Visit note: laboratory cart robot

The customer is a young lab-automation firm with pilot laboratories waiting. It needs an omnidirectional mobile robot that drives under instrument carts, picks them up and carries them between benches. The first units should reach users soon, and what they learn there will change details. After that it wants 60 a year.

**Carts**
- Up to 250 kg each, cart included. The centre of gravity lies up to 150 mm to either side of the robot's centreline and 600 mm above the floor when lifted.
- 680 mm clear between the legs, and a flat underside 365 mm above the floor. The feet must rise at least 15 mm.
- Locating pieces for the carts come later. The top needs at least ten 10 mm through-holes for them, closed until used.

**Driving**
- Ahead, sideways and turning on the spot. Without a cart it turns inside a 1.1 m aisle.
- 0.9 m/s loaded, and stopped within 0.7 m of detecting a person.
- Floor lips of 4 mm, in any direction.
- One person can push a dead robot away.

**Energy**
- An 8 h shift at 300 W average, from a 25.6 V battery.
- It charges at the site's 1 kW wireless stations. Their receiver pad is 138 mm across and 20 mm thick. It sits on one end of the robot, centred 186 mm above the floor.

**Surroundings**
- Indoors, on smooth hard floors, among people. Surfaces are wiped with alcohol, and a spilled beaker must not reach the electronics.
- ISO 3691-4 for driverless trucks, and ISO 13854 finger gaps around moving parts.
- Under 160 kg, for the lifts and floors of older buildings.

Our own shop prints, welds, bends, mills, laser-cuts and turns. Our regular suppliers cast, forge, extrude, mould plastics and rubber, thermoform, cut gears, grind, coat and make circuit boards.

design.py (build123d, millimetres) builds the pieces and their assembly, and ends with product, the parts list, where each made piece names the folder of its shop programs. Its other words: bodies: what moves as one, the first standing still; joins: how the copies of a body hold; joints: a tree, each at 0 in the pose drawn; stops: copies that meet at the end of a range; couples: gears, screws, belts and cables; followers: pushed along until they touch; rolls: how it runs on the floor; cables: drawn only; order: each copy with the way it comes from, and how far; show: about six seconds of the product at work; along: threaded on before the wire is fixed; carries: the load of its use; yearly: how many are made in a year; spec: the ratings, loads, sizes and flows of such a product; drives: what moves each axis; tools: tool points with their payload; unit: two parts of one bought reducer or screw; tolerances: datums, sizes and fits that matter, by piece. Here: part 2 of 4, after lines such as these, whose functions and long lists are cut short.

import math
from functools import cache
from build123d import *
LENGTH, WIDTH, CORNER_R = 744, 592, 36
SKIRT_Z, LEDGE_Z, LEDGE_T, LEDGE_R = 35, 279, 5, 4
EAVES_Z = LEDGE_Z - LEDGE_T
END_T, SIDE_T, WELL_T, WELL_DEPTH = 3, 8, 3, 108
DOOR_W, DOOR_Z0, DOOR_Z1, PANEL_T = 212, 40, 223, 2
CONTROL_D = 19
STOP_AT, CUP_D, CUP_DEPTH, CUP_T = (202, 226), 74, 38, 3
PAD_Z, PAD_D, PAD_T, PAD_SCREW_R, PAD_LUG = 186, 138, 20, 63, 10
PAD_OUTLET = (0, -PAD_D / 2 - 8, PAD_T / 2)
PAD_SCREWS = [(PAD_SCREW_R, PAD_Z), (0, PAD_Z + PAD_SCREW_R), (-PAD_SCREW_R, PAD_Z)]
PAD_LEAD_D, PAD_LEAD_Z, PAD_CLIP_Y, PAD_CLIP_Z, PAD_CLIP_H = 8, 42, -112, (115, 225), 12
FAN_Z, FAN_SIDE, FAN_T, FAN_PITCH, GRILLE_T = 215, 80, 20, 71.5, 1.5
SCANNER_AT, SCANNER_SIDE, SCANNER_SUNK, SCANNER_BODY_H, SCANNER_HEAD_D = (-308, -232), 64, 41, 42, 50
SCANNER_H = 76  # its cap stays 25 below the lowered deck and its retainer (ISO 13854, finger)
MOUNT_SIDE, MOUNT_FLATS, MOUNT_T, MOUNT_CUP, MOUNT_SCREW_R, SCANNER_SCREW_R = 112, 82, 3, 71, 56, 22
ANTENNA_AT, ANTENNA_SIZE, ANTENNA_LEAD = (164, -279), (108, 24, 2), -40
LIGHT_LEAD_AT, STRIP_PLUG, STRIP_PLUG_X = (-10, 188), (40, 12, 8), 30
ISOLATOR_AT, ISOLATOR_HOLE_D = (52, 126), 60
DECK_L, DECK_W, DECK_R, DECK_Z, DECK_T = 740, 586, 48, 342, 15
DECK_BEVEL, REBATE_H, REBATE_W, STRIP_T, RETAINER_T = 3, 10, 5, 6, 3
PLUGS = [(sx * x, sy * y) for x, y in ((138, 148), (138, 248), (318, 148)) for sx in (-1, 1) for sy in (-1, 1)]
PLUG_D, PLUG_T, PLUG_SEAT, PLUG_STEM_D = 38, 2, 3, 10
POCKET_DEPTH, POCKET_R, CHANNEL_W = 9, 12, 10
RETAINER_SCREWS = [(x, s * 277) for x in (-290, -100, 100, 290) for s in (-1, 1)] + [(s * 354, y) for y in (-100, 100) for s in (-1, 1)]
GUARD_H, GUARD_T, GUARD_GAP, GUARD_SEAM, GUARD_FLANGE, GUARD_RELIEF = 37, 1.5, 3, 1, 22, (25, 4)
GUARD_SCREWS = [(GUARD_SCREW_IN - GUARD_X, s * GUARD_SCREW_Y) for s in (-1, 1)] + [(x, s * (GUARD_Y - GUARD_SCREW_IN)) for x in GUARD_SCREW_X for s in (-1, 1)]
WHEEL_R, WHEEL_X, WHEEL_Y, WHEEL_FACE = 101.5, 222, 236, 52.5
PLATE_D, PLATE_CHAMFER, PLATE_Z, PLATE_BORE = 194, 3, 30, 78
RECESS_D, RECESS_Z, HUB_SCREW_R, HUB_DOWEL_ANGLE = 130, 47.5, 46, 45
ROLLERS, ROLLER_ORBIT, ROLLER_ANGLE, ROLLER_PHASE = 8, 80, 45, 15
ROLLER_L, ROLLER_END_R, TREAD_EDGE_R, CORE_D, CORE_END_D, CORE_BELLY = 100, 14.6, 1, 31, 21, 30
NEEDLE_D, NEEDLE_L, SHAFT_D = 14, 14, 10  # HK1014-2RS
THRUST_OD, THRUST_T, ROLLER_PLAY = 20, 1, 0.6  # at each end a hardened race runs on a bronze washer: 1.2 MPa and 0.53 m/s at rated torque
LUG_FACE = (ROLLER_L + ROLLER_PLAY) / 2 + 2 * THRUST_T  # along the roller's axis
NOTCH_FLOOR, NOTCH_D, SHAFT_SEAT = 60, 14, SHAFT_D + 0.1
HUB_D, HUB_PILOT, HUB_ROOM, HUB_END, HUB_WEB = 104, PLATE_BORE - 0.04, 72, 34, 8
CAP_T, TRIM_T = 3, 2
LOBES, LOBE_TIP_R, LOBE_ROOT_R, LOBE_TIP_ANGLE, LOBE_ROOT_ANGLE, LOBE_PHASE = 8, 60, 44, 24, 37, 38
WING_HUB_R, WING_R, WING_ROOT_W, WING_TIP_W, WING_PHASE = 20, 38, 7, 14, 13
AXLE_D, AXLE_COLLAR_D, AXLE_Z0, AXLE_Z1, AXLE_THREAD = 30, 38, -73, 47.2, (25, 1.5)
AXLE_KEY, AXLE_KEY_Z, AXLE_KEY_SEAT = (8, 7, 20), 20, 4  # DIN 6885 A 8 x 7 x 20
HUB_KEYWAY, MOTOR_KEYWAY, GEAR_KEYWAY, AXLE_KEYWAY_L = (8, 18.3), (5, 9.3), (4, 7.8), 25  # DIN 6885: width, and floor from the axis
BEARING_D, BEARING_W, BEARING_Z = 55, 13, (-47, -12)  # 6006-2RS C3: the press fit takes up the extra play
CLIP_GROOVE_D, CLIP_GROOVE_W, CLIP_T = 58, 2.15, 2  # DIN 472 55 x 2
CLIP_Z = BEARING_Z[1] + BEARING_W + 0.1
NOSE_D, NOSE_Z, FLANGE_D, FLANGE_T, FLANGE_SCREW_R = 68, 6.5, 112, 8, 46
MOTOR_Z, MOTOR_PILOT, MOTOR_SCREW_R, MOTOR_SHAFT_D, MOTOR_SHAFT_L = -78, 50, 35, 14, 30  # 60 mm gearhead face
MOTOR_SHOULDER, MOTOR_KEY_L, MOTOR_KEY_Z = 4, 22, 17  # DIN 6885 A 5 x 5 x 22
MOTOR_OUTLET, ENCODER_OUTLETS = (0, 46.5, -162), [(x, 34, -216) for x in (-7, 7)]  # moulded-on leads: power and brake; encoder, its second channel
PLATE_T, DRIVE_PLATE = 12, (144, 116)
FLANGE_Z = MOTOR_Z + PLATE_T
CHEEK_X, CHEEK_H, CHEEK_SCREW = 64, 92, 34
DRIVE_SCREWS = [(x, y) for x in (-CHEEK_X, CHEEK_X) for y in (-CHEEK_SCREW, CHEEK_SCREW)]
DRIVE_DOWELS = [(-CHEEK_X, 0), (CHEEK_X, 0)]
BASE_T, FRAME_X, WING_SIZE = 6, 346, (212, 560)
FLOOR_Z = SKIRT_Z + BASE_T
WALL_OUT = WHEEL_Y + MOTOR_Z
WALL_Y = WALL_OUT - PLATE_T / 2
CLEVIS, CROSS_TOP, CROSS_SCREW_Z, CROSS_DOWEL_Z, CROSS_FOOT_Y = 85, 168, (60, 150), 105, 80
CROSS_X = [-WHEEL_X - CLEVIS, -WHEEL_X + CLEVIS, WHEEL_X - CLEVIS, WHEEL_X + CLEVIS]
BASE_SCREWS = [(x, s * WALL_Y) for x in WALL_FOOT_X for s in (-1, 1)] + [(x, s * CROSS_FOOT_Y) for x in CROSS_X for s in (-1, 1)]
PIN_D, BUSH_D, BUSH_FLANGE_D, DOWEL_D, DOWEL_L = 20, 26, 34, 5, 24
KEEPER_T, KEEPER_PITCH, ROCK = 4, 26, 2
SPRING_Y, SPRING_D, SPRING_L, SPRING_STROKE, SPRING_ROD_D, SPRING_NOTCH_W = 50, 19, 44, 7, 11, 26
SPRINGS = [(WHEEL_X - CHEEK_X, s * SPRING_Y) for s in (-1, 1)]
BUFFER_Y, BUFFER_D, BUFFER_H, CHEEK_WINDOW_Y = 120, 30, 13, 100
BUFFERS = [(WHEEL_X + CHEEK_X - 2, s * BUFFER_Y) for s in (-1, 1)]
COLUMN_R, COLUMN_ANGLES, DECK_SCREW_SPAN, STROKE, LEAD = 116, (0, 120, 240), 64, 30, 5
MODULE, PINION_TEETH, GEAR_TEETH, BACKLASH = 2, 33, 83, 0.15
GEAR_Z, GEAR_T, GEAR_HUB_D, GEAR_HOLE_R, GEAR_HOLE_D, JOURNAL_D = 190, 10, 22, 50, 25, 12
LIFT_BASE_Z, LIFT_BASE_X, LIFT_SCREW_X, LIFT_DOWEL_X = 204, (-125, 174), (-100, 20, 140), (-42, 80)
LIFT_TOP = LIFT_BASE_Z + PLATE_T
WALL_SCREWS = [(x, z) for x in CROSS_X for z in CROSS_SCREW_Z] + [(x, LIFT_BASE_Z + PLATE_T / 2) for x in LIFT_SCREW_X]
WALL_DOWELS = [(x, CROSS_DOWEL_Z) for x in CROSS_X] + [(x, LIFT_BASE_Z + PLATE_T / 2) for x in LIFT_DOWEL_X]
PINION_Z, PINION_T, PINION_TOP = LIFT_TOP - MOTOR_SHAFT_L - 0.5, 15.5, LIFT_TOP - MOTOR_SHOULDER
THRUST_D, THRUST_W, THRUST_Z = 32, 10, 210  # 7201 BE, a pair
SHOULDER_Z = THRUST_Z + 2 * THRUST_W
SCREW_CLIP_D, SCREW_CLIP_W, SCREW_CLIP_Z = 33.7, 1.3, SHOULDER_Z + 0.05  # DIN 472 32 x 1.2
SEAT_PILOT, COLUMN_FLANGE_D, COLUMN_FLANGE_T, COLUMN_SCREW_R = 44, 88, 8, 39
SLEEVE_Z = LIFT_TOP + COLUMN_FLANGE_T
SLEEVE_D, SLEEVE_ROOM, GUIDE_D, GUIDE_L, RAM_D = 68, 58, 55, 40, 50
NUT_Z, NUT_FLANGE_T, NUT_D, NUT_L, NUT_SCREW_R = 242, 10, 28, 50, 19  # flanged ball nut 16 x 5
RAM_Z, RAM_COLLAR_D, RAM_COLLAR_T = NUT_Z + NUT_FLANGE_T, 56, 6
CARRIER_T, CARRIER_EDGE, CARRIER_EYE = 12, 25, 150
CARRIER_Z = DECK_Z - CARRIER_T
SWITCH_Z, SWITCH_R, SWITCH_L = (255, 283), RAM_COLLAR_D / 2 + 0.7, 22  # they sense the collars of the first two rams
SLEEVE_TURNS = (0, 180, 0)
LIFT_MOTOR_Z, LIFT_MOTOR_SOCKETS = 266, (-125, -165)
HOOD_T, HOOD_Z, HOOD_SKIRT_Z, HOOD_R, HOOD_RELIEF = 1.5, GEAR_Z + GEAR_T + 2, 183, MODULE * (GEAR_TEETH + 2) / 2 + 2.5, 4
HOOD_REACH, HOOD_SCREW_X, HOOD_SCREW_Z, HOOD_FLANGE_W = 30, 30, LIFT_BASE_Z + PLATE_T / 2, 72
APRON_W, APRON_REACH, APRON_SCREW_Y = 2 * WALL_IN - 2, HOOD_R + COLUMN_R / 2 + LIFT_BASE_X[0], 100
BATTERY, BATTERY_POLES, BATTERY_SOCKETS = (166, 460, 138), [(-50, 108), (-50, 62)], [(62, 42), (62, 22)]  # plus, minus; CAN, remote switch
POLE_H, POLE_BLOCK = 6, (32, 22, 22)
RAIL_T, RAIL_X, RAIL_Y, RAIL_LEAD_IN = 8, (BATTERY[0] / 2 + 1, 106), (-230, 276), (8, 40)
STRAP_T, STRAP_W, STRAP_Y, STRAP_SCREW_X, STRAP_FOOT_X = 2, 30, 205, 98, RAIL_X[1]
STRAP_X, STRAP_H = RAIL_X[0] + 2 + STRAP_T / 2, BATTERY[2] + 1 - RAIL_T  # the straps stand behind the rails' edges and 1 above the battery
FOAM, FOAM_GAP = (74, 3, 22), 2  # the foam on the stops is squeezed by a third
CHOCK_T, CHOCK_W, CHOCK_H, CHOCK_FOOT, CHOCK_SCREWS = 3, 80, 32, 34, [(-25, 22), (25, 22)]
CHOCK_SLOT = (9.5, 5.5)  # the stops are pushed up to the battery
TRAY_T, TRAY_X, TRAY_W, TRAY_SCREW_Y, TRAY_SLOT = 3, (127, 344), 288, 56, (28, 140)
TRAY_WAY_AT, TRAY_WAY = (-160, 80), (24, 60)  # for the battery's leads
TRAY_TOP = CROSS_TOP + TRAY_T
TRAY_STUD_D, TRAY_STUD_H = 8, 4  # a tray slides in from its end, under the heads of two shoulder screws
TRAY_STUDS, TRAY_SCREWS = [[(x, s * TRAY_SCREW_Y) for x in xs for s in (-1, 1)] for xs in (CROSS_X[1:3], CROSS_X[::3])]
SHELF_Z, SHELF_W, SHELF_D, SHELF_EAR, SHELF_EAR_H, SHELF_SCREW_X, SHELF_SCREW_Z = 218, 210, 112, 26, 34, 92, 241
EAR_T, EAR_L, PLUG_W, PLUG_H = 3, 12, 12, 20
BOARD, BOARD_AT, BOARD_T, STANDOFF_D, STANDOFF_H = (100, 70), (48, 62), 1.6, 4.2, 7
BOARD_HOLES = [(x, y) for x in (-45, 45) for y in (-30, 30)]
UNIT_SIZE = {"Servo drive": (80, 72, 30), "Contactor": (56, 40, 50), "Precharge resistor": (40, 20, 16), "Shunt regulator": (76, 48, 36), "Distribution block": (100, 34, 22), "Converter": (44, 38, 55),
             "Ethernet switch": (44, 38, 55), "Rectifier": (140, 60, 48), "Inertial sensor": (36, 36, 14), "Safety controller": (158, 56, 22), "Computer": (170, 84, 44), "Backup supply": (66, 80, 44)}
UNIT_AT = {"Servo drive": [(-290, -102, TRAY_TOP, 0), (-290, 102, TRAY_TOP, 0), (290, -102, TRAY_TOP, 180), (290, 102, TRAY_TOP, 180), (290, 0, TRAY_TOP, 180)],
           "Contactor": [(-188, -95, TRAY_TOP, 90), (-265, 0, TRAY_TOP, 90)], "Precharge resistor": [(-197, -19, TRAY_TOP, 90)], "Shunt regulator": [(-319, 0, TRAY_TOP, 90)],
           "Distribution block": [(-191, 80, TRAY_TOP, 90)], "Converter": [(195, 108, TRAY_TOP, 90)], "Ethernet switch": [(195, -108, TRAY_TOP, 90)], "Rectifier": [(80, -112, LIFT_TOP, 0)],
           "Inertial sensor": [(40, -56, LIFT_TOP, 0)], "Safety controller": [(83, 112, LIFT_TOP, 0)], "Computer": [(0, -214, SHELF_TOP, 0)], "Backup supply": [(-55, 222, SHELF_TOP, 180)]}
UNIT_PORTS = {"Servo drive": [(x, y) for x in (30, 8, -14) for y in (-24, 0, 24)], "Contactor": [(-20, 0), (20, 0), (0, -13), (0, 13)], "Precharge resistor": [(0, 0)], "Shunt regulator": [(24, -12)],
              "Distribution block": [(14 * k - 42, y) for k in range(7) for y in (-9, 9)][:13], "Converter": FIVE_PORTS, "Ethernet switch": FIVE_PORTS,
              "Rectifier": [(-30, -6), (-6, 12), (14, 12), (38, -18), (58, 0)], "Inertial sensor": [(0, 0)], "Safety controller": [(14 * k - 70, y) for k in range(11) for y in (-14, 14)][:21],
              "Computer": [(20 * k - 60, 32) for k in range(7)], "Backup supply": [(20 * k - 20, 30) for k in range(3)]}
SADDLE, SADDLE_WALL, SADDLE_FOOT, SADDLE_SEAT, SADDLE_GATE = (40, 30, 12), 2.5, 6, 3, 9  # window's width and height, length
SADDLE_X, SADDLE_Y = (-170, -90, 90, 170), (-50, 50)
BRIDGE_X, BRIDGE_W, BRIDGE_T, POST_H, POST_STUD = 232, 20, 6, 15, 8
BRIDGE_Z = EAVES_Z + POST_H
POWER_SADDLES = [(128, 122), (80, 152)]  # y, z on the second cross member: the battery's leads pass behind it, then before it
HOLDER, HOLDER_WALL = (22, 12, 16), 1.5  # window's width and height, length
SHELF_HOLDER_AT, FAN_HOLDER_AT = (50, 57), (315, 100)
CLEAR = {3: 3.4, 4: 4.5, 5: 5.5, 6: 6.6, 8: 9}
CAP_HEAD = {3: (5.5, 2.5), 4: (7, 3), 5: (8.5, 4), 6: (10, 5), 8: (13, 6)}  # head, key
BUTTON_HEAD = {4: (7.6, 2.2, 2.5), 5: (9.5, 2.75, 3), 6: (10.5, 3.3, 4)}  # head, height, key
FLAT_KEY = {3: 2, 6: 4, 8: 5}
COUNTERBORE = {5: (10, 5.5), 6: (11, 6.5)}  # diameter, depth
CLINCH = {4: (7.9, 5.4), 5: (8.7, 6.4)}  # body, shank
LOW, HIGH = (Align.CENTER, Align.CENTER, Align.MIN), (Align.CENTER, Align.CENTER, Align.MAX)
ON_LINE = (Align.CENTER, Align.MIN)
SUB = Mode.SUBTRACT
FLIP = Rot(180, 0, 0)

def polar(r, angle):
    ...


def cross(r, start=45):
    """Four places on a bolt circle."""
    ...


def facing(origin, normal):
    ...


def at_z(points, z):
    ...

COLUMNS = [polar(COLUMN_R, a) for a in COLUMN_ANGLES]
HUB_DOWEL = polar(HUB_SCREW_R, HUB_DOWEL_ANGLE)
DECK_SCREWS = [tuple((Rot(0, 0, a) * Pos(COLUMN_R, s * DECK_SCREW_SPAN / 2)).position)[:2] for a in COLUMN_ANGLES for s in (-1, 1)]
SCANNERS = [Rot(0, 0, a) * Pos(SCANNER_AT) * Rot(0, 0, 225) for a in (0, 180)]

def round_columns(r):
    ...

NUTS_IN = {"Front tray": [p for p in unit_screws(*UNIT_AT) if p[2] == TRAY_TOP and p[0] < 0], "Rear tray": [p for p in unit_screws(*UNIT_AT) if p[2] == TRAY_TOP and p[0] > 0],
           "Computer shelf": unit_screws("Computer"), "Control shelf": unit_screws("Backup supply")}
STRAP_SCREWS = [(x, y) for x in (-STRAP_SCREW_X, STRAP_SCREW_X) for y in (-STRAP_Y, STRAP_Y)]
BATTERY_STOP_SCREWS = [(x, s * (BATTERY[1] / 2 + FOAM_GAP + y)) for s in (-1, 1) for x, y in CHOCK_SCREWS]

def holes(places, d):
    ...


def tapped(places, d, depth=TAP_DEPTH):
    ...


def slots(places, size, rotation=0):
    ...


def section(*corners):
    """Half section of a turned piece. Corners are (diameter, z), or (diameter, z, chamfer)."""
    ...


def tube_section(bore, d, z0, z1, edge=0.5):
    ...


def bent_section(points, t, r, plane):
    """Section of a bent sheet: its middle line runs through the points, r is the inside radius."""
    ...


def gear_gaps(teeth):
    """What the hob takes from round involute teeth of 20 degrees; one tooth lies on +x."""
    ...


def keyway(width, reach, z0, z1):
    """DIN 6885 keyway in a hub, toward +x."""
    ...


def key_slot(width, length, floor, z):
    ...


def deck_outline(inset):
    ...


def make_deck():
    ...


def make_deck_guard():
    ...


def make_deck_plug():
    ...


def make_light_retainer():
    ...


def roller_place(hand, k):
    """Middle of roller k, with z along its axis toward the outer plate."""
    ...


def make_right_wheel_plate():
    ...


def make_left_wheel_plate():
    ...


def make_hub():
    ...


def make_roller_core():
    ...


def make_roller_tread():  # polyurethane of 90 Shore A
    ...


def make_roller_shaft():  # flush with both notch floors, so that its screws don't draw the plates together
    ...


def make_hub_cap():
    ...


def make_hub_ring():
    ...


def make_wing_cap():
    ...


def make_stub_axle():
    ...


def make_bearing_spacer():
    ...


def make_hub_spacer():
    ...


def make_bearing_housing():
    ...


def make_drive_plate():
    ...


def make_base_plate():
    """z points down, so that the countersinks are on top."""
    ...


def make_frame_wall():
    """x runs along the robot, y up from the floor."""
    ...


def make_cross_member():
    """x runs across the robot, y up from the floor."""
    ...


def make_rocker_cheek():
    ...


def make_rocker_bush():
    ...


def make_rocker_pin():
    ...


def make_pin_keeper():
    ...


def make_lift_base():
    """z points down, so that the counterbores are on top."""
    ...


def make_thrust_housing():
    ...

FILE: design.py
def make_guide_sleeve():
    stop, seat, foot = RAM_Z + RAM_COLLAR_T + STROKE, CARRIER_Z - GUIDE_L, SLEEVE_Z + COLUMN_FLANGE_T
    with BuildPart() as sleeve:
        revolve(section((SLEEVE_ROOM, SLEEVE_Z, 0.8), (COLUMN_FLANGE_D, SLEEVE_Z, 0.5), (COLUMN_FLANGE_D, foot, 0.5), (SLEEVE_D, foot), (SLEEVE_D, CARRIER_Z, 1), (GUIDE_D, CARRIER_Z, 0.8),
                        (GUIDE_D, seat), (RAM_D + 1.5, seat), (RAM_D + 1.5, stop), (SLEEVE_ROOM, stop)))
        holes(at_z(cross(COLUMN_SCREW_R), foot), CLEAR[5])
        with Locations(*[facing((0, SLEEVE_D / 2, z), (0, 1, 0)) for z in SWITCH_Z]):  # M8 x 1, for the limit switches
            Cylinder(4, 10, align=HIGH, mode=SUB)
    return sleeve.part


def make_ram():
    d, collar, nut_top = RAM_D - 0.08, RAM_Z + RAM_COLLAR_T, NUT_Z + NUT_L + 1
    with BuildPart() as ram:
        revolve(section((NUT_D, RAM_Z, 0.5), (RAM_COLLAR_D, RAM_Z, 0.5), (RAM_COLLAR_D, collar, 0.3), (d, collar), (d, CARRIER_Z, 1), (20, CARRIER_Z, 0.5), (20, nut_top), (NUT_D, nut_top)))
        tapped([Pos(*p, RAM_Z) * FLIP for p in cross(NUT_SCREW_R)], 5, 12)
        tapped(at_z(cross(NUT_SCREW_R), CARRIER_Z), 5)
    return ram.part


def make_deck_carrier():
    with BuildPart() as carrier:
        with BuildSketch():
            Polygon(DECK_SCREWS, align=None)
            offset(amount=CARRIER_EDGE)
            Circle(CARRIER_EYE / 2, mode=SUB)
        extrude(amount=CARRIER_T)
        holes(round_columns(NUT_SCREW_R), CLEAR[5])
        holes(DECK_SCREWS, 8)
    return carrier.part


def lift_gear_section():
    tip, top = MODULE * (GEAR_TEETH + 2), GEAR_Z + GEAR_T
    return section((JOURNAL_D, GEAR_Z, 0.5), (tip, GEAR_Z), (tip, top), (GEAR_HUB_D, top), (GEAR_HUB_D, THRUST_Z, 2), (JOURNAL_D, THRUST_Z, 0.5))


def make_lift_gear():
    with BuildPart() as gear:
        revolve(lift_gear_section())
        extrude(Pos(0, 0, GEAR_Z) * gear_gaps(GEAR_TEETH), amount=GEAR_T, dir=(0, 0, 1), mode=SUB)
        keyway(*GEAR_KEYWAY, GEAR_Z, THRUST_Z)
        holes(at_z([polar(GEAR_HOLE_R, 30 + 60 * k) for k in range(6)], GEAR_Z), GEAR_HOLE_D)
    return gear.part


def pinion_section():
    tip, top = MODULE * (PINION_TEETH + 2), PINION_Z + PINION_T
    return section((MOTOR_SHAFT_D, PINION_Z, 0.5), (tip, PINION_Z), (tip, top), (26, top), (26, PINION_TOP, 0.5), (MOTOR_SHAFT_D, PINION_TOP, 0.5))


def make_lift_pinion():
    with BuildPart() as pinion:
        revolve(pinion_section())
        extrude(Pos(0, 0, PINION_Z) * gear_gaps(PINION_TEETH), amount=PINION_T, dir=(0, 0, 1), mode=SUB)
        keyway(*MOTOR_KEYWAY, PINION_Z, PINION_TOP)
    return pinion.part


def hood_roof():
    """Half of the flat top of a gear cover, from the root of its flange round to its middle."""
    edge = HOOD_R - HOOD_T
    corner = (edge * math.tan(math.radians(22.5)), HOOD_REACH - HOOD_T)
    return [(HOOD_FLANGE_W / 2, 2 * HOOD_T), (corner[0] + corner[1] - 2 * HOOD_T, 2 * HOOD_T), corner]


def hood_flaps():
    """The middle of each flap's root, with x outward, and the flap's length."""
    _, foot, corner = hood_roof()
    slant = [(Pos(s * (foot[0] + corner[0]) / 2, (foot[1] + corner[1]) / 2) * Rot(0, 0, 90 - s * 45), math.dist(foot, corner) - 2 * HOOD_RELIEF) for s in (-1, 1)]
    return [(Pos(0, corner[1]) * Rot(0, 0, 90), 2 * (corner[0] - HOOD_RELIEF)), *slant]


def make_gear_cover():
    """y runs outward from the face that it is screwed to."""
    t = HOOD_T
    with BuildPart() as cover:
        with BuildSketch(Plane.XY.offset(HOOD_Z)):
            Polygon([(s * x, y) for s in (1, -1) for x, y in hood_roof()[::s]], align=None)
        extrude(amount=t)
        extrude(bent_section([(t / 2, LIFT_TOP), (t / 2, HOOD_Z + t / 2), (3 * t, HOOD_Z + t / 2)], t, t, Plane.YZ), amount=HOOD_FLANGE_W / 2, both=True)
        for root, length in hood_flaps():
            extrude(bent_section([(-t, HOOD_Z + t / 2), (1.5 * t, HOOD_Z + t / 2), (1.5 * t, HOOD_SKIRT_Z)], t, t, Plane(root * Rot(90, 0, 0))), amount=length / 2, both=True)
        with Locations(*[facing((s * HOOD_SCREW_X, t, HOOD_SCREW_Z), (0, 1, 0)) for s in (-1, 1)]):
            Hole(CLEAR[4] / 2, t)
    return cover.part


def make_gear_apron():
    """It covers the two front gears; y runs forward from the lift base."""
    t = HOOD_T
    with BuildPart() as apron:
        extrude(bent_section([(t / 2, LIFT_TOP), (t / 2, HOOD_Z + t / 2), (APRON_REACH + t / 2, HOOD_Z + t / 2), (APRON_REACH + t / 2, HOOD_SKIRT_Z)], t, t, Plane.YZ), amount=APRON_W / 2, both=True)
        with Locations(*[facing((s * APRON_SCREW_Y, t, HOOD_SCREW_Z), (0, 1, 0)) for s in (-1, 1)]):
            Hole(CLEAR[4] / 2, t)
    return apron.part


# Trays and holders

def tray(side, nuts):
    with BuildPart() as plate:
        with BuildSketch():
            with Locations((side * sum(TRAY_X) / 2, 0)):
                RectangleRounded(TRAY_X[1] - TRAY_X[0], TRAY_W, 6)
            with Locations((side * WHEEL_X, 0)):  # way for the motors' leads
                RectangleRounded(*TRAY_SLOT, 10, mode=SUB)
            if side < 0:
                with Locations(TRAY_WAY_AT):
                    RectangleRounded(*TRAY_WAY, 10, mode=SUB)
            for x, y in [p for p in TRAY_STUDS if p[0] * side > 0]:
                SlotCenterPoint((side * TRAY_X[0], y), (x + side, y), TRAY_STUD_D + 0.5, mode=SUB)
        extrude(amount=TRAY_T)
        holes([p for p in TRAY_SCREWS if p[0] * side > 0], CLEAR[6])
        holes(nuts, CLINCH[4][1])
    return plate.part


def make_front_tray():
    return tray(-1, [p[:2] for p in NUTS_IN["Front tray"]])


def make_rear_tray():
    return tray(1, [p[:2] for p in NUTS_IN["Rear tray"]])


def shelf(nuts, board):
    """y runs outward from the frame wall."""
    t = TRAY_T
    with BuildPart() as plate:
        with Locations((0, (SHELF_D + 4 * t) / 2)):
            Box(SHELF_W, SHELF_D - 4 * t, t, align=LOW)
        for x in (-SHELF_W / 2, SHELF_W / 2 - SHELF_EAR):
            extrude(bent_section([(t / 2, SHELF_EAR_H), (t / 2, t / 2), (5 * t, t / 2)], t, t, Plane.YZ.offset(x)), amount=SHELF_EAR, dir=(1, 0, 0))
        holes([facing((s * SHELF_SCREW_X, 0, SHELF_SCREW_Z - SHELF_Z), (0, 1, 0)) for s in (-1, 1)], CLEAR[6])
        holes([(x * math.copysign(1, y), abs(y) - WALL_OUT) for x, y, _ in nuts], CLINCH[4][1])
        if board:
            holes([(BOARD_AT[0] + x, BOARD_AT[1] + y) for x, y in BOARD_HOLES], STANDOFF_D)
    return plate.part


def make_computer_shelf():
    return shelf(NUTS_IN["Computer shelf"], False)


def make_control_shelf():
    return shelf(NUTS_IN["Control shelf"], True)


def make_cable_bridge():
    with BuildPart() as bridge:
        with BuildSketch():
            RectangleRounded(BRIDGE_W, 2 * WALL_Y + BRIDGE_W, 4)
        extrude(amount=BRIDGE_T)
        holes([(0, -WALL_Y), (0, WALL_Y)], CLEAR[4])
        holes([(0, y) for y in SADDLE_Y], 4)
    return bridge.part


def make_battery_rail():
    """Turned over, it is the other one."""
    (inner, outer), (far, near), (flare, length) = RAIL_X, RAIL_Y, RAIL_LEAD_IN
    with BuildPart() as rail:
        with BuildSketch():
            Polygon((inner, far), (outer, far), (outer, near), (inner + flare, near), (inner, near - length), align=None)
        extrude(amount=RAIL_T)
        holes([p for p in STRAP_SCREWS if p[0] > 0], CLEAR[6])
    return rail.part


def make_battery_strap():
    t = STRAP_T
    x, foot = STRAP_X, t / 2 - STRAP_H
    with BuildPart() as strap:
        hat = [(-STRAP_FOOT_X, foot), (-x, foot), (-x, t / 2), (x, t / 2), (x, foot), (STRAP_FOOT_X, foot)]
        extrude(bent_section(hat, t, t, Plane.XZ), amount=STRAP_W / 2, both=True)
        holes([(-STRAP_SCREW_X, 0), (STRAP_SCREW_X, 0)], CLEAR[5])
    return strap.part


def make_battery_stop():
    t = CHOCK_T
    with BuildPart() as stop:
        extrude(bent_section([(t / 2, CHOCK_H), (t / 2, t / 2), (CHOCK_FOOT, t / 2)], t, t, Plane.YZ), amount=CHOCK_W / 2, both=True)
        extrude(slots(CHOCK_SCREWS, CHOCK_SLOT, 90), amount=t, mode=SUB)
    return stop.part


def make_light_board():
    with BuildPart() as board:
        Box(*BOARD, BOARD_T, align=LOW)
        holes(BOARD_HOLES, 3.2)
    return board.part


# Standard parts

def shank(d, length):
    return [(0, -length), (0.8 * d, -length), (d, 0.1 * d - length)]


def socket_screw(outline, top, key, depth):
    with BuildPart() as screw:
        revolve(section(*outline, (0, top)))
        with BuildSketch(Plane.XY.offset(top)):
            RegularPolygon(key / 2, 6, major_radius=False)
        extrude(amount=-depth, mode=SUB)
    return screw.part


@cache
def cap_screw(d, length):
    head, key = CAP_HEAD[d]
    return socket_screw([*shank(d, length), (d, 0), (head, 0), (head, d, 0.08 * d)], d, key, 0.55 * d)


@cache
def button_screw(d, length, flange=0):
    head, height, key = BUTTON_HEAD[d]
    rim = [(flange, 0), (flange, 1.2), (0.9 * head, 1.2)] if flange else [(head, 0), (head, 0.15 * height), (0.9 * head, 0.4 * height)]
    return socket_screw([*shank(d, length), (d, 0), *rim, (0.72 * head, 0.78 * height), (1.2 * key, height)], height, key, 0.6 * height)


@cache
def flat_screw(d, length):
    return socket_screw([*shank(d, length), (d, -0.62 * d), (2.24 * d, 0)], 0, FLAT_KEY[d], 0.44 * d)


def make_tray_stud():
    return socket_screw([*shank(6, 10), (6, 0), (TRAY_STUD_D, 0), (TRAY_STUD_D, TRAY_STUD_H), (13, TRAY_STUD_H), (13, TRAY_STUD_H + 5.5, 0.5)], TRAY_STUD_H + 5.5, 4, 3)


def turned(*corners):
    with BuildPart() as part:
        revolve(section(*corners))
    return part.part


def washer(bore, d, t):
    return turned((bore, 0), (d, 0), (d, t), (bore, t))


def pin(d, z0, z1):
    return turned((0, z0), (d, z0, 0.1 * d), (d, z1, 0.1 * d), (0, z1))


def clinch_nut(d):
    body, neck = CLINCH[d]
    return turned((d, -0.9), (neck, -0.9), (neck, 0), (body, 0), (body, 2), (d, 2))


def hex_nut(d, flats, height):
    with BuildPart() as nut:
        with BuildSketch():
            RegularPolygon(flats / 2, 6, major_radius=False)
        extrude(amount=height)
        Hole(d / 2)
    return nut.part


def slotted_nut(d, outside, height, slots):
    with BuildPart() as nut:
        revolve(tube_section(d, outside, 0, height))
        with PolarLocations(outside / 2, slots):
            Box(0.1 * outside, 0.13 * outside, height, align=LOW, mode=SUB)
    return nut.part


def inner_ring(bore, d, width):
    return turned((bore, 0, 0.6), (d, 0), (d, width), (bore, width, 0.6))


def outer_ring(inner, shoulder, d, width):
    """With the balls and both seals, which lie below the faces."""
    return turned((inner + 0.2, 0.6), (shoulder, 0.6), (shoulder, 0), (d, 0, 0.6), (d, width, 0.6), (shoulder, width), (shoulder, width - 0.6), (inner + 0.2, width - 0.6))


def bore_circlip(groove, t, b):
    with BuildPart() as clip:
        with BuildSketch():
            Circle(groove / 2)
            with Locations((0, -0.2 * b)):
                Circle(groove / 2 - 0.8 * b, mode=SUB)
            with Locations(*[(s * 2.1 * b, -math.sqrt((groove / 2 - b) ** 2 - (2.1 * b) ** 2)) for s in (-1, 1)]):
                Circle(0.8 * b)
                Circle(0.3 * b, mode=SUB)
            Rectangle(2.4 * b, groove, align=(Align.CENTER, Align.MAX), mode=SUB)
        extrude(amount=t)
    return clip.part


def parallel_key(width, height, length):
    """Its underside lies on x = 0, its length along z."""
    with BuildPart() as key:
        extrude(key_slot(width, length, 0, 0), amount=height)
    return key.part


def make_needle_bearing():
    return turned((SHAFT_D + 0.6, 0), (NEEDLE_D, 0, 0.4), (NEEDLE_D, NEEDLE_L, 0.4), (SHAFT_D + 0.6, NEEDLE_L), (SHAFT_D + 0.6, NEEDLE_L - 1), (SHAFT_D + 0.04, NEEDLE_L - 1), (SHAFT_D + 0.04, 1), (SHAFT_D + 0.6, 1))


def make_guide_bush():
    return turned((RAM_D, 0, 0.4), (GUIDE_D, 0, 1), (GUIDE_D, GUIDE_L, 1), (RAM_D, GUIDE_L, 0.4))


def make_buffer():
    return turned((0, -BASE_T), (8, -BASE_T, 0.8), (8, 0), (BUFFER_D, 0), (BUFFER_D, BUFFER_H, 1), (0, BUFFER_H))


def make_gas_spring():
    top, bore = SPRING_L - SPRING_STROKE, SPRING_ROD_D + 0.1
    return turned((0, 7), (6, 7), (6, 0), (SPRING_D, 0, 0.5), (SPRING_D, top, 0.5), (bore, top), (bore, 9), (0, 9))


def make_gas_spring_rod():
    return turned((0, 9 + SPRING_STROKE), (SPRING_ROD_D, 9 + SPRING_STROKE), (SPRING_ROD_D, SPRING_L, 1), (0, SPRING_L))


def make_weld_stud():
    return turned((0, 0), (7.5, 0), (7.5, 0.8), (6, 0.8), (6, 12, 0.6), (0, 12))


def make_cable_clip():
    with BuildPart() as clip:
        with BuildSketch(Plane.XZ):
            Rectangle(5, PAD_CLIP_H, align=ON_LINE)
            with Locations((0, PAD_CLIP_H)):
                Circle(PAD_LEAD_D / 2 + 1.6)
                Circle(PAD_LEAD_D / 2 + 0.1, mode=SUB)
                Rectangle(0.75 * PAD_LEAD_D, PAD_LEAD_D, align=ON_LINE, mode=SUB)
        extrude(amount=5, both=True)
        Box(25, 25, 1.5, align=LOW)
    return clip.part


def make_cable_saddle():
    """The leads run along x. They are laid in between its two springy lips."""
    width, height, length = SADDLE
    with BuildPart() as saddle:
        with BuildSketch(Plane.YZ):
            RectangleRounded(width + 2 * SADDLE_WALL, SADDLE_FOOT + height + SADDLE_WALL, 2, align=ON_LINE)
            with Locations((0, SADDLE_FOOT)):
                RectangleRounded(width, height, 2, align=ON_LINE, mode=SUB)
                Rectangle(SADDLE_GATE, 2 * height, align=ON_LINE, mode=SUB)
        extrude(amount=length / 2, both=True)
        with Locations((0, 0, SADDLE_FOOT)):
            CounterBoreHole(CLEAR[4] / 2, SADDLE_GATE / 2, SADDLE_FOOT - SADDLE_SEAT)
    return saddle.part


def make_lead_holder():
    """The leads run along x, and are laid in from the side."""
    width, height, length = HOLDER
    with BuildPart() as holder:
        with BuildSketch(Plane.YZ):
            RectangleRounded(width + 2 * HOLDER_WALL, height + 2 * HOLDER_WALL, 1, align=ON_LINE)
            with Locations((0, HOLDER_WALL)):
                Rectangle(width, height, align=ON_LINE, mode=SUB)
                Rectangle(width, 2.5, align=(Align.MIN, Align.MIN), mode=SUB)
        extrude(amount=length / 2, both=True)
    return holder.part


def make_bridge_post():
    with BuildPart() as post:
        with BuildSketch():
            RegularPolygon(3.5, 6, major_radius=False)
        extrude(amount=POST_H)
        revolve(section(*shank(4, POST_STUD), (4, 0), (0, 0)))
        with Locations((0, 0, POST_H)):
            Hole(2, POST_STUD)
    return post.part


def make_foam_pad():
    with BuildPart() as foam:
        with Locations((0, -FOAM[1] / 2, CHOCK_H - 2)):
            Box(*FOAM, align=HIGH)
    return foam.part


def make_standoff():
    return washer(3, STANDOFF_D, TRAY_T + STANDOFF_H)


def make_fan_nut():
    with BuildPart() as nut:
        with BuildSketch():
            RegularPolygon(3.5, 6, major_radius=False)
        extrude(amount=3.2)
        Cylinder(3.3, 5, align=LOW)
        chamfer(nut.edges().group_by(Axis.Z)[-1], 0.5)
        Hole(2)
    return nut.part


# Units as sold

def gearhead():
    """Output end of a 60 mm planetary gearhead; the face lies on z = 0 and looks up."""
    with BuildPart() as head:
        with BuildSketch():
            RectangleRounded(62, 62, 5)
        extrude(amount=-14)
        Cylinder(MOTOR_PILOT / 2 - 0.01, 3, align=LOW)
        with Locations((0, 0, 3)):
            Cylinder(9.1, 13, align=HIGH, mode=SUB)
        with Locations((0, 0, -4.8)):
            Cylinder(12.1, 5.2, align=HIGH, mode=SUB)
        with Locations(*cross(MOTOR_SCREW_R)):
            Cylinder(2.5, 12, align=HIGH, mode=SUB)
    return head.part


def make_wheel_motor():
    with BuildPart() as motor:
        with Locations((0, 0, MOTOR_Z)):
            add(gearhead())
        revolve(section((0, -92), (60, -92), (60, -114), (58, -114), (58, -116), (60, -116), (60, -138),  # two planetary stages
                        (80, -138, 2), (80, -188, 1), (76, -188), (76, -210, 2), (58, -210), (58, -222, 3), (0, -222)))  # motor, brake, encoder
        with Locations(Pos(MOTOR_OUTLET) * Pos(0, -2.5)):
            Box(18, 16, 18, align=LOW)
        with Locations(*[facing(at, (0, 1, 0)) for at in ENCODER_OUTLETS]):
            Cylinder(4, 10, align=HIGH)
    return motor.part


def make_gearhead_shaft():
    d, end = MOTOR_SHAFT_D - 0.02, MOTOR_SHAFT_L
    with BuildPart() as shaft:
        revolve(section((0, -9.8), (24, -9.8), (24, -5), (18, -5), (18, MOTOR_SHOULDER), (d, MOTOR_SHOULDER), (d, end, 0.5), (5, end), (5, end - 12.5), (0, end - 12.5)))
        extrude(key_slot(4.98, MOTOR_KEY_L, 4, MOTOR_KEY_Z), amount=5)
    return shaft.part


def make_lift_motor():
    with BuildPart() as motor:
        with Locations(Pos(0, 0, LIFT_TOP) * FLIP):
            add(gearhead())
        with Locations((0, 0, LIFT_TOP + 14)):
            Cylinder(30, 6, align=LOW)
        with BuildSketch(Plane.XY.offset(LIFT_MOTOR_Z)):  # bevel stage
            RectangleRounded(62, 62, 5)
        extrude(amount=31, both=True)
        with BuildSketch(Plane.YZ.offset(-31)) as frame:  # motor and brake
            with Locations((0, LIFT_MOTOR_Z)):
                Rectangle(60, 60)
            chamfer(frame.vertices(), 8)
        extrude(amount=-142)
        with Locations(facing((-173, 0, LIFT_MOTOR_Z), (-1, 0, 0))):  # encoder
            Cylinder(27, 17, align=LOW)
        with Locations(*[facing((x, 36, LIFT_MOTOR_Z), (0, 1, 0)) for x in LIFT_MOTOR_SOCKETS]):
            Cylinder(8, 12, align=HIGH)
    return motor.part


def make_ball_screw():
    with BuildPart() as screw:
        revolve(section((0, GEAR_Z - 7), (JOURNAL_D, GEAR_Z - 7, 0.6), (JOURNAL_D, SHOULDER_Z), (16, SHOULDER_Z), (16, CARRIER_Z - 4, 0.8), (0, CARRIER_Z - 4)))
        extrude(key_slot(4, 10, 3.5, GEAR_Z + 9), amount=4, mode=SUB)
    return screw.part


def make_ball_nut():
    with BuildPart() as nut:
        with BuildSketch():
            Circle(24)
            Rectangle(48, 40, mode=Mode.INTERSECT)
        extrude(amount=NUT_FLANGE_T)
        Cylinder(NUT_D / 2 - 0.01, NUT_L, align=LOW)
        chamfer(nut.edges().group_by(Axis.Z)[-1], 0.8)
        holes(cross(NUT_SCREW_R) + [(-NUT_SCREW_R, 0), (NUT_SCREW_R, 0)], CLEAR[5])
        Hole(8.2)
    return nut.part


def make_limit_switch():
    return turned((0, 0), (8, 0, 0.4), (8, SWITCH_L, 0.4), (0, SWITCH_L))


POLES = [Plane((x, BATTERY[1] / 2 + POLE_H, z), x_dir=(-1, 0, 0), z_dir=(0, 1, 0)).location for x, z in BATTERY_POLES]
SIGNAL_PLUGS = [facing((x, BATTERY[1] / 2 + PLUG_H, z), (0, 1, 0)) for x, z in BATTERY_SOCKETS]


def make_fuse_holder():
    with BuildPart() as holder:
        Box(*POLE_BLOCK, align=LOW)
        fillet(holder.edges().filter_by(Axis.Z), 4)
        revolve(section(*shank(8, 10), (8, 0), (0, 0)))
    return holder.part


def make_battery():
    length, width, height = BATTERY
    with BuildPart() as battery:
        Box(*BATTERY, align=LOW)
        fillet(battery.edges().filter_by(Axis.Y), 5)
        with Locations(*POLES):
            Cylinder(7, POLE_H, align=HIGH)
        with Locations(POLES[0]):  # M8, for the fuse holder
            Cylinder(4, 12, align=HIGH, mode=SUB)
        with Locations(POLES[1]):  # angled plug
            Box(*POLE_BLOCK, align=LOW)
        with Locations(*SIGNAL_PLUGS):
            Cylinder(PLUG_W / 2, PLUG_H, align=HIGH)
        with Locations(facing((ISOLATOR_AT[0], width / 2, ISOLATOR_AT[1] - FLOOR_Z), (0, 1, 0))):  # isolator, reached through the hole in the door
            Cylinder(24, 6, align=LOW)
            Box(44, 10, 22, align=LOW)
        with BuildSketch(Plane.YZ):  # handle
            with Locations((width / 2, 85)):
                RectangleRounded(72, 96, 14)
                RectangleRounded(54, 78, 5, mode=SUB)
        extrude(amount=6, both=True)
    return battery.part


def electric_unit(name):
    """A case with a screw ear at each end, and its sockets with the keyed plugs in them."""
    length, width, height = UNIT_SIZE[name]
    with BuildPart() as unit:
        with BuildSketch():
            RectangleRounded(length + 2 * EAR_L, width - 4, 3)
        extrude(amount=EAR_T)
        with BuildSketch():
            RectangleRounded(length, width, 3)
        extrude(amount=height)
        holes([(s * (length + EAR_L) / 2, 0) for s in (-1, 1)], CLEAR[4])
        with Locations(*[unit_socket(name, k) for k in range(len(UNIT_PORTS[name]))]):
            Box(PLUG_W, PLUG_W, PLUG_H + 1, align=HIGH)
        if name == "Computer":  # cooling fins
            with Locations((0, -9, height)), GridLocations(0, 9, 1, 7):
                Box(length, 5, 8, align=HIGH, mode=SUB)
    return unit.part


def unit_socket(name, k):
    return Pos(*UNIT_PORTS[name][k], UNIT_SIZE[name][2] + PLUG_H)


def make_charging_pad():
    with BuildPart() as pad:
        Cylinder(PAD_D / 2, PAD_T, align=LOW)
        fillet(pad.edges().group_by(Axis.Z)[-1], 2.5)
        with BuildSketch(Plane.XY.offset(PAD_LUG)):
            for x, z in PAD_SCREWS:
                SlotCenterPoint((1.2 * x, 1.2 * (z - PAD_Z)), (x, z - PAD_Z), 12)
        extrude(amount=PAD_T, mode=SUB)
        holes([(x, z - PAD_Z) for x, z in PAD_SCREWS], CLEAR[4])
        with Locations(facing(PAD_OUTLET, (0, -1, 0))):  # cable outlet
            Cylinder(5.5, 12, align=HIGH)
    return pad.part

def make_scanner():
    with BuildPart() as scanner:
        with BuildSketch():
            RectangleRounded(SCANNER_SIDE, SCANNER_SIDE, 5)
        extrude(amount=SCANNER_BODY_H)
        fillet(scanner.edges().group_by(Axis.Z)[-1], 1.5)
        revolve(section((0, SCANNER_BODY_H), (SCANNER_HEAD_D + 6, SCANNER_BODY_H), (SCANNER_HEAD_D + 6, SCANNER_BODY_H + 4, 2), (SCANNER_HEAD_D - 8, SCANNER_BODY_H + 4), (SCANNER_HEAD_D - 8, SCANNER_BODY_H + 7),
                        (SCANNER_HEAD_D - 1, SCANNER_H - 8), (SCANNER_HEAD_D, SCANNER_H - 8), (SCANNER_HEAD_D, SCANNER_H, 2), (0, SCANNER_H)))
        with Locations(*at_z(cross(37), SCANNER_BODY_H)):
            Cylinder(2, 1.5, align=HIGH, mode=SUB)
        with Locations((0, -SCANNER_SCREW_R), (0, SCANNER_SCREW_R)):
            Cylinder(2, 8, align=LOW, mode=SUB)
    return scanner.part


def make_stop_body():
    return turned((0, -13), (22, -13), (22, 0.3), (29.5, 0.3), (29.5, 11.3, 1), (18.3, 11.3), (18.3, 5), (0, 5))


def make_stop_head():
    with BuildPart() as head:
        revolve(section((0, 10.2), (18, 10.2), (18, 20), (30, 20), (30, CUP_DEPTH + 1), (20, CUP_DEPTH + 1), (17, CUP_DEPTH), (0, CUP_DEPTH)))
        fillet(head.edges().filter_by(GeomType.CIRCLE).group_by(SortBy.RADIUS)[-1], 3)
    return head.part


def make_stop_contacts():
    with BuildPart() as contacts:
        with BuildSketch(Plane.XY.offset(-13)):
            RectangleRounded(29.5, 29.5, 2)
        extrude(amount=-6)
        with Locations((0, -5, -19), (0, 5, -19)):
            Box(38, 9.7, 28, align=HIGH)
    return contacts.part


def panel_fitting(socket):
    with BuildPart() as fitting:
        with BuildSketch():
            RectangleRounded(24, 28, 2)
        extrude(amount=1.5)
        Cylinder(CONTROL_D / 2, 26, align=HIGH)
        with Locations((-9, 11, 1.5), (9, -11, 1.5)):  # the bezel's two screws
            Cylinder(2.2, 0.6, align=LOW)
            Cylinder(0.9, 0.6, align=LOW, mode=SUB)
        with Locations((0, 11, 1.5)):  # raised tab
            Box(5, 4, 2, align=LOW)
        if socket:
            with Locations((0, 0, 1.5)):
                Box(12, 9, 14, align=HIGH, mode=SUB)
                with Locations((0, -5.5)):
                    Box(6, 3, 14, align=HIGH, mode=SUB)
        else:
            revolve(section((14, 1.5), (21, 1.5), (19, 3.5), (14, 3.5)))
            Cylinder(6.5, 3, align=LOW)
    return fitting.part


def make_antenna():
    with BuildPart() as antenna:
        with BuildSketch():
            RectangleRounded(*ANTENNA_SIZE[:2], 6)
        extrude(amount=ANTENNA_SIZE[2])
    return antenna.part


def make_strip_plug():
    with BuildPart() as plug:
        Box(*STRIP_PLUG, align=HIGH)
        fillet(plug.edges().filter_by(Axis.X).group_by(Axis.Z)[0], 2)
    return plug.part


def make_light_strip():
    with BuildPart() as strip:
        extrude(deck_outline(REBATE_W - STRIP_T) - deck_outline(REBATE_W), amount=REBATE_H)
    return strip.part


def make_fan_frame():
    with BuildPart() as frame:
        with BuildSketch():
            RectangleRounded(FAN_SIDE, FAN_SIDE, 4)
            Circle(38.2, mode=SUB)
        extrude(amount=FAN_T)
        Cylinder(17.5, 3, align=LOW)
        with PolarLocations(0, 2, 45, 180):
            Box(FAN_SIDE, 4, 3, align=LOW)
        holes(cross(FAN_PITCH / math.sqrt(2)), 4.3)
    return frame.part


def make_fan_guard():
    corners = cross(FAN_PITCH / math.sqrt(2))
    with BuildPart() as guard:
        with BuildSketch():
            for r in range(38, 0, -7):
                Circle(r)
                Circle(r - GRILLE_T, mode=SUB)
            with PolarLocations(0, 2, 45, 180):
                Rectangle(FAN_PITCH * math.sqrt(2), 3)
            with Locations(*corners):
                Circle(4.2)
        extrude(amount=GRILLE_T)
        holes(corners, CLEAR[4])
    return guard.part


def make_fan_rotor():
    with BuildPart() as rotor:
        with Locations((0, 0, 3)):
            Cylinder(17.5, FAN_T - 4, align=LOW)
        with Locations((0, 0, 11)), PolarLocations(25.5, 7):
            Box(20, 17, 1.2, rotation=(35, 0, 0))
    return rotor.part


# Places

SIDES, ENDS = (-1, 1), (Rot(0, 0, 0), Rot(0, 0, 180))
WHEEL_NAMES = ["front left wheel", "front right wheel", "rear left wheel", "rear right wheel"]
WHEELS = [Plane((sx * WHEEL_X, sy * WHEEL_Y, WHEEL_R), x_dir=(-sy, 0, 0), z_dir=(0, sy, 0)).location for sx in SIDES for sy in SIDES]
HANDS = [sx * sy for sx in SIDES for sy in SIDES]  # like wheels stand on each diagonal
RIMS = [at * Rot(0, 0, hand * ROLLER_PHASE) for at, hand in zip(WHEELS, HANDS)]
ROLLER_PLACES = [rim * roller_place(hand, k) for rim, hand in zip(RIMS, HANDS) for k in range(ROLLERS)]
BOTH = (Pos(), FLIP)
END_FACES = [end * Plane((-LENGTH / 2, 0, 0), x_dir=(0, 1, 0), z_dir=(1, 0, 0)).location for end in ENDS]
SIDE_FACES = [end * Plane((0, -WIDTH / 2, 0), x_dir=(1, 0, 0), z_dir=(0, -1, 0)).location for end in ENDS]
ARCHES = [face * Pos(s * WHEEL_X, 0) for face in SIDE_FACES for s in SIDES]
OUTWARD = Rot(0, 180, 0)
STOPS = [face * Pos(*STOP_AT, END_T + CUP_DEPTH) * OUTWARD for face in END_FACES]
MOUNTS = [Pos(0, 0, LEDGE_Z) * at for at in SCANNERS]
LIFT_AXES = [Rot(0, 0, a) * Pos(COLUMN_R, 0) for a in COLUMN_ANGLES]
SHELVES = [Pos(0, s * WALL_OUT, SHELF_Z) * Rot(0, 0, 90 - 90 * s) for s in SIDES]
BOARD_PLACE = SHELVES[1] * Pos(*BOARD_AT, TRAY_T + STANDOFF_H)
PIN_END = facing((CROSS_X[3] + PLATE_T / 2, 0, WHEEL_R), (1, 0, 0))
PANEL = SIDE_FACES[0] * Pos(0, 0, PANEL_T)
STRAPS = [Pos(0, s * STRAP_Y, FLOOR_Z + RAIL_T + STRAP_H) for s in SIDES]
CHOCKS = [end * Pos(0, -BATTERY[1] / 2 - FOAM_GAP, FLOOR_Z) * ENDS[1] for end in ENDS]
BATTERY_PLACE = Pos(0, 0, FLOOR_Z)
SLEEVES = [Pos(p) * Rot(0, 0, turn) for p, turn in zip(COLUMNS, SLEEVE_TURNS)]
SWITCH_AXES = [at * facing((0, 0, z), (0, 1, 0)) for at in SLEEVES[:2] for z in SWITCH_Z]
HOODS = [Pos(COLUMNS[1][0], s * WALL_OUT) * Rot(0, 0, 90 - 90 * s) for s in SIDES] + [Pos(LIFT_BASE_X[1], 0) * Rot(0, 0, -90)]
APRON = Pos(LIFT_BASE_X[0], 0) * Rot(0, 0, 90)
HOOD_SCREWS = [at * facing((s * x, HOOD_T, HOOD_SCREW_Z), (0, 1, 0)) for at, x in zip([*HOODS, APRON], 3 * [HOOD_SCREW_X] + [APRON_SCREW_Y]) for s in SIDES]
SADDLES = [*[Plane((CROSS_X[1] + s * PLATE_T / 2, y, z), x_dir=run, z_dir=(s, 0, 0)).location for s, run, (y, z) in zip((1, -1), ((0, 1, 0), (0, 0, 1)), POWER_SADDLES)],
           *[Pos(x, s * WALL_Y, EAVES_Z) for s in SIDES for x in SADDLE_X], *[Pos(s * BRIDGE_X, y, BRIDGE_Z + BRIDGE_T) * Rot(0, 0, 90) for s in SIDES for y in SADDLE_Y]]
HOLDERS = [*[Pos(SHELF_HOLDER_AT[0], s * (WALL_OUT + SHELF_HOLDER_AT[1]), SHELF_Z) * Rot(0, 0, 90) * FLIP for s in SIDES], Pos(*FAN_HOLDER_AT, EAVES_Z) * FLIP]
UNITS = list(UNIT_SIZE)


def across(x, z=0):
    """A plate that stands across the robot with its middle at x."""
    return Plane((x - PLATE_T / 2, 0, z), x_dir=(0, 1, 0), z_dir=(1, 0, 0)).location


def unit_places(name):
    return [Pos(x, y, z) * Rot(0, 0, turn) for x, y, z, turn in UNIT_AT[name]]


def copies(piece, places):
    return [at * piece for at in places]


def grid(frames, points, z, turn=Rot(0, 0, 0)):
    return [frame * Pos(x, y, z) * turn for frame in frames for x, y in points]


def level(points, z, turn=Rot(0, 0, 0)):
    return grid([Pos()], points, z, turn)


def up(frames, z):
    return [frame * Pos(0, 0, z) for frame in frames]


if __name__ == "__main__":
    assembly = Compound(children=[
        Pos(0, 0, FLOOR_Z) * FLIP * make_base_plate(),  # Base plate-1
        *copies(make_cross_member(), [across(x) for x in CROSS_X]),  # Cross member
        *copies(make_frame_wall(), [Pos(0, s * WALL_Y + PLATE_T / 2, 0) * Rot(90, 0, 0) for s in SIDES]),  # Frame wall
        *copies(flat_screw(6, 20), level(BASE_SCREWS, SKIRT_Z, FLIP)),  # Base screw
        *copies(cap_screw(6, 25), [facing((x, s * WALL_OUT, z), (0, s, 0)) for s in SIDES for x, z in WALL_SCREWS]),  # Wall screw
        *copies(pin(DOWEL_D, 0, DOWEL_L), [facing((x, s * WALL_OUT, z), (0, -s, 0)) for s in SIDES for x, z in WALL_DOWELS]),  # Wall dowel
        *copies(make_rocker_cheek(), [across(WHEEL_X + s * CHEEK_X, WHEEL_R) for s in SIDES]),  # Rocker cheek
        *copies(make_rocker_bush(), [facing((WHEEL_X + s * (CHEEK_X + PLATE_T / 2), 0, WHEEL_R), (s, 0, 0)) for s in SIDES]),  # Rocker bush
        PIN_END * make_rocker_pin(),  # Rocker pin-1
        across(CROSS_X[3] + PLATE_T, WHEEL_R) * make_pin_keeper(),  # Pin keeper-1
        *copies(cap_screw(6, 16), [Pos(KEEPER_T, 0, z) * PIN_END for z in (0, KEEPER_PITCH)]),  # Keeper screw
        *copies(make_buffer(), level(BUFFERS, FLOOR_Z)),  # Rubber buffer
        *copies(make_gas_spring(), level(SPRINGS, FLOOR_Z)),  # Gas spring
        *copies(make_gas_spring_rod(), level(SPRINGS, FLOOR_Z)),  # Gas spring rod
        *copies(flat_screw(6, 12), level(SPRINGS, SKIRT_Z, FLIP)),  # Gas spring screw
        *copies(make_wheel_motor(), WHEELS),  # Wheel motor
        *copies(make_gearhead_shaft(), up(RIMS, MOTOR_Z)),  # Wheel motor shaft
        *copies(make_drive_plate(), up(WHEELS, MOTOR_Z)),  # Drive plate
        *copies(cap_screw(5, 16), grid(WHEELS, cross(MOTOR_SCREW_R), FLANGE_Z - COUNTERBORE[5][1])),  # Gearhead screw
        *copies(cap_screw(6, 25), grid(WHEELS, DRIVE_SCREWS, FLANGE_Z)),  # Drive screw
        *copies(pin(DOWEL_D, 0, DOWEL_L), grid(WHEELS, DRIVE_DOWELS, FLANGE_Z - DOWEL_L)),  # Drive dowel
        *copies(make_bearing_housing(), WHEELS),  # Bearing housing
        *copies(cap_screw(8, 20), grid(WHEELS, cross(FLANGE_SCREW_R, 0), FLANGE_Z + FLANGE_T)),  # Housing screw
        *copies(outer_ring(38.2, 49, BEARING_D, BEARING_W), [at * Pos(0, 0, z) for at in WHEELS for z in BEARING_Z]),  # Axle bearing outer ring
        *copies(inner_ring(AXLE_D, 38.2, BEARING_W), [at * Pos(0, 0, z) for at in WHEELS for z in BEARING_Z]),  # Axle bearing inner ring
        *copies(bore_circlip(CLIP_GROOVE_D, CLIP_T, 5), up(WHEELS, CLIP_Z)),  # Axle circlip
        *copies(make_stub_axle(), RIMS),  # Stub axle
        *copies(make_bearing_spacer(), RIMS),  # Bearing spacer
        *copies(make_hub_spacer(), RIMS),  # Hub spacer
        *copies(parallel_key(*AXLE_KEY), [at * Pos(AXLE_D / 2 - AXLE_KEY_SEAT, 0, AXLE_KEY_Z) for at in RIMS]),  # Axle key
        *copies(slotted_nut(AXLE_THREAD[0], 38, 7, 4), up(RIMS, HUB_END)),  # Axle lock nut
        *copies(make_hub(), RIMS),  # Hub
        *copies(make_right_wheel_plate(), [at * side for at, hand in zip(RIMS, HANDS) if hand > 0 for side in BOTH]),  # Right wheel plate
        *copies(make_left_wheel_plate(), [at * side for at, hand in zip(RIMS, HANDS) if hand < 0 for side in BOTH]),  # Left wheel plate
        *copies(cap_screw(6, 25), grid([at * side for at in RIMS for side in BOTH], cross(HUB_SCREW_R, 0), RECESS_Z - COUNTERBORE[6][1])),  # Hub screw
        *copies(pin(DOWEL_D, 0, DOWEL_L), grid([at * side for at in RIMS for side in BOTH], [HUB_DOWEL], PLATE_Z - DOWEL_L / 2)),  # Hub dowel
        *copies(make_roller_core(), ROLLER_PLACES),  # Roller core
        *copies(make_roller_tread(), ROLLER_PLACES),  # Roller tread
        *copies(make_needle_bearing(), up([at * side for at in ROLLER_PLACES for side in BOTH], ROLLER_L / 2 - NEEDLE_L - 0.5)),  # Needle bearing
        *copies(washer(SHAFT_D + 0.5, THRUST_OD, THRUST_T), up([at * side for at in ROLLER_PLACES for side in BOTH], ROLLER_L / 2)),  # Thrust race
        *copies(washer(SHAFT_D + 0.1, THRUST_OD, THRUST_T), up([at * side for at in ROLLER_PLACES for side in BOTH], LUG_FACE - THRUST_T)),  # Thrust washer
        *copies(make_roller_shaft(), ROLLER_PLACES),  # Roller shaft
        *copies(button_screw(6, 12, 13.6), up([at * side for at in ROLLER_PLACES for side in BOTH], NOTCH_FLOOR)),  # Roller screw
        *copies(make_hub_cap(), up(WHEELS, RECESS_Z)),  # Hub cap
        *copies(make_hub_ring(), [at * Pos(0, 0, RECESS_Z + CAP_T) * Rot(0, 0, LOBE_PHASE) for at in WHEELS]),  # Hub ring
        *copies(make_wing_cap(), [at * Pos(0, 0, RECESS_Z + CAP_T) * Rot(0, 0, WING_PHASE) for at in WHEELS]),  # Wing cap
        *copies(make_weld_stud(), [at * Pos(0, 0, RECESS_Z + CAP_T) * FLIP for at in WHEELS]),  # Wing cap stud
        Pos(0, 0, LIFT_TOP) * FLIP * make_lift_base(),  # Lift base-1
        Pos() * make_lift_motor(),  # Lift motor-1
        Pos(0, 0, LIFT_TOP) * FLIP * make_gearhead_shaft(),  # Lift motor shaft-1
        *copies(cap_screw(5, 16), level(cross(MOTOR_SCREW_R), LIFT_BASE_Z + COUNTERBORE[5][1], FLIP)),  # Lift motor screw
        Pos() * make_lift_pinion(),  # Lift pinion-1
        Pos(0, 0, PINION_Z) * FLIP * washer(5.3, 20, 1.5),  # Pinion washer-1
        Pos(0, 0, PINION_Z - 1.5) * FLIP * button_screw(5, 12),  # Pinion screw-1
        *copies(make_thrust_housing(), level(COLUMNS, 0)),  # Thrust housing
        *copies(outer_ring(18.4, 27, THRUST_D, THRUST_W), [at * Pos(0, 0, THRUST_Z + z) for at in LIFT_AXES for z in (0, THRUST_W)]),  # Screw bearing outer ring
        *copies(inner_ring(JOURNAL_D, 18.4, THRUST_W), [at * Pos(0, 0, THRUST_Z + z) for at in LIFT_AXES for z in (0, THRUST_W)]),  # Screw bearing inner ring
        *copies(bore_circlip(SCREW_CLIP_D, 1.2, 3.2), up(LIFT_AXES, SCREW_CLIP_Z)),  # Screw circlip
        *copies(make_ball_screw(), LIFT_AXES),  # Ball screw
        *copies(parallel_key(4, 4, 10), [at * Pos(3.5, 0, GEAR_Z + 9) for at in LIFT_AXES]),  # Gear key
        *copies(make_lift_gear(), LIFT_AXES),  # Lift gear
        *copies(hex_nut(JOURNAL_D, 18, 6), up(LIFT_AXES, GEAR_Z - 6)),  # Gear nut
        *copies(make_ball_nut(), level(COLUMNS, NUT_Z)),  # Ball nut
        *copies(make_ram(), level(COLUMNS, 0)),  # Ram
        *copies(cap_screw(5, 20), level(round_columns(NUT_SCREW_R), NUT_Z, FLIP)),  # Ball nut screw
        *copies(make_guide_sleeve(), SLEEVES),  # Guide sleeve
        *copies(make_guide_bush(), level(COLUMNS, CARRIER_Z - GUIDE_L)),  # Guide bush
        *copies(cap_screw(5, 25), level(round_columns(COLUMN_SCREW_R), SLEEVE_Z + COLUMN_FLANGE_T)),  # Column screw
        *copies(make_limit_switch(), up(SWITCH_AXES, SWITCH_R)),  # Limit switch
        *copies(hex_nut(8, 13, 4), up(SWITCH_AXES, SLEEVE_D / 2)),  # Switch nut
        *copies(make_gear_cover(), HOODS),  # Gear cover
        APRON * make_gear_apron(),  # Gear apron-1
        *copies(button_screw(4, 8), HOOD_SCREWS),  # Gear cover screw
        Pos(0, 0, CARRIER_Z) * make_deck_carrier(),  # Deck carrier-1
        *copies(cap_screw(5, 25), level(round_columns(NUT_SCREW_R), DECK_Z)),  # Carrier screw
        Pos(0, 0, DECK_Z) * make_deck(),  # Deck-1
        *copies(flat_screw(8, 25), level(DECK_SCREWS, DECK_Z + DECK_T)),  # Deck screw
        *copies(make_deck_plug(), level(PLUGS, DECK_Z + DECK_T - PLUG_SEAT)),  # Deck plug
        Pos(0, 0, DECK_Z) * make_light_strip(),  # Light strip-1
        Pos(STRIP_PLUG_X, LIGHT_LEAD_AT[1], DECK_Z + POCKET_DEPTH) * make_strip_plug(),  # Strip plug-1
        Pos(0, 0, DECK_Z - RETAINER_T) * make_light_retainer(),  # Light retainer-1
        *copies(button_screw(4, 8), level(RETAINER_SCREWS, DECK_Z - RETAINER_T, FLIP)),  # Retainer screw
        *copies(make_deck_guard(), up(ENDS, DECK_Z)),  # Deck guard
        *copies(button_screw(4, 8), grid(ENDS, GUARD_SCREWS, DECK_Z - GUARD_T, FLIP)),  # Guard screw
        BATTERY_PLACE * make_battery(),  # Battery-1
        BATTERY_PLACE * POLES[0] * make_fuse_holder(),  # Fuse holder-1
        *copies(make_battery_rail(), [BATTERY_PLACE, Pos(0, 0, FLOOR_Z + RAIL_T) * OUTWARD]),  # Battery rail
        *copies(make_battery_strap(), STRAPS),  # Battery strap
        *copies(cap_screw(5, 16), level(STRAP_SCREWS, FLOOR_Z + RAIL_T + STRAP_T)),  # Strap screw
        *copies(make_battery_stop(), CHOCKS),  # Battery stop
        *copies(make_foam_pad(), CHOCKS),  # Stop foam
        *copies(cap_screw(5, 8), level(BATTERY_STOP_SCREWS, FLOOR_Z + CHOCK_T)),  # Battery screw
        Pos(0, 0, CROSS_TOP) * make_front_tray(),  # Front tray-1
        Pos(0, 0, CROSS_TOP) * make_rear_tray(),  # Rear tray-1
        *copies(make_tray_stud(), level(TRAY_STUDS, CROSS_TOP)),  # Tray stud
        *copies(cap_screw(6, 16), level(TRAY_SCREWS, TRAY_TOP)),  # Tray screw
        SHELVES[0] * make_computer_shelf(),  # Computer shelf-1
        SHELVES[1] * make_control_shelf(),  # Control shelf-1
        *copies(cap_screw(6, 16), [facing((x * SHELF_SCREW_X, s * (WALL_OUT + TRAY_T), SHELF_SCREW_Z), (0, s, 0)) for s in SIDES for x in SIDES]),  # Shelf screw
        *copies(electric_unit("Servo drive"), unit_places("Servo drive")),  # Servo drive
        *copies(electric_unit("Contactor"), unit_places("Contactor")),  # Contactor
        *copies(electric_unit("Precharge resistor"), unit_places("Precharge resistor")),  # Precharge resistor
        *copies(electric_unit("Shunt regulator"), unit_places("Shunt regulator")),  # Shunt regulator
        *copies(electric_unit("Distribution block"), unit_places("Distribution block")),  # Distribution block
        *copies(electric_unit("Converter"), unit_places("Converter")),  # Converter
        *copies(electric_unit("Ethernet switch"), unit_places("Ethernet switch")),  # Ethernet switch
        *copies(electric_unit("Rectifier"), unit_places("Rectifier")),  # Rectifier
        *copies(electric_unit("Inertial sensor"), unit_places("Inertial sensor")),  # Inertial sensor
        *copies(electric_unit("Computer"), unit_places("Computer")),  # Computer
        *copies(electric_unit("Safety controller"), unit_places("Safety controller")),  # Safety controller
        *copies(electric_unit("Backup supply"), unit_places("Backup supply")),  # Backup supply
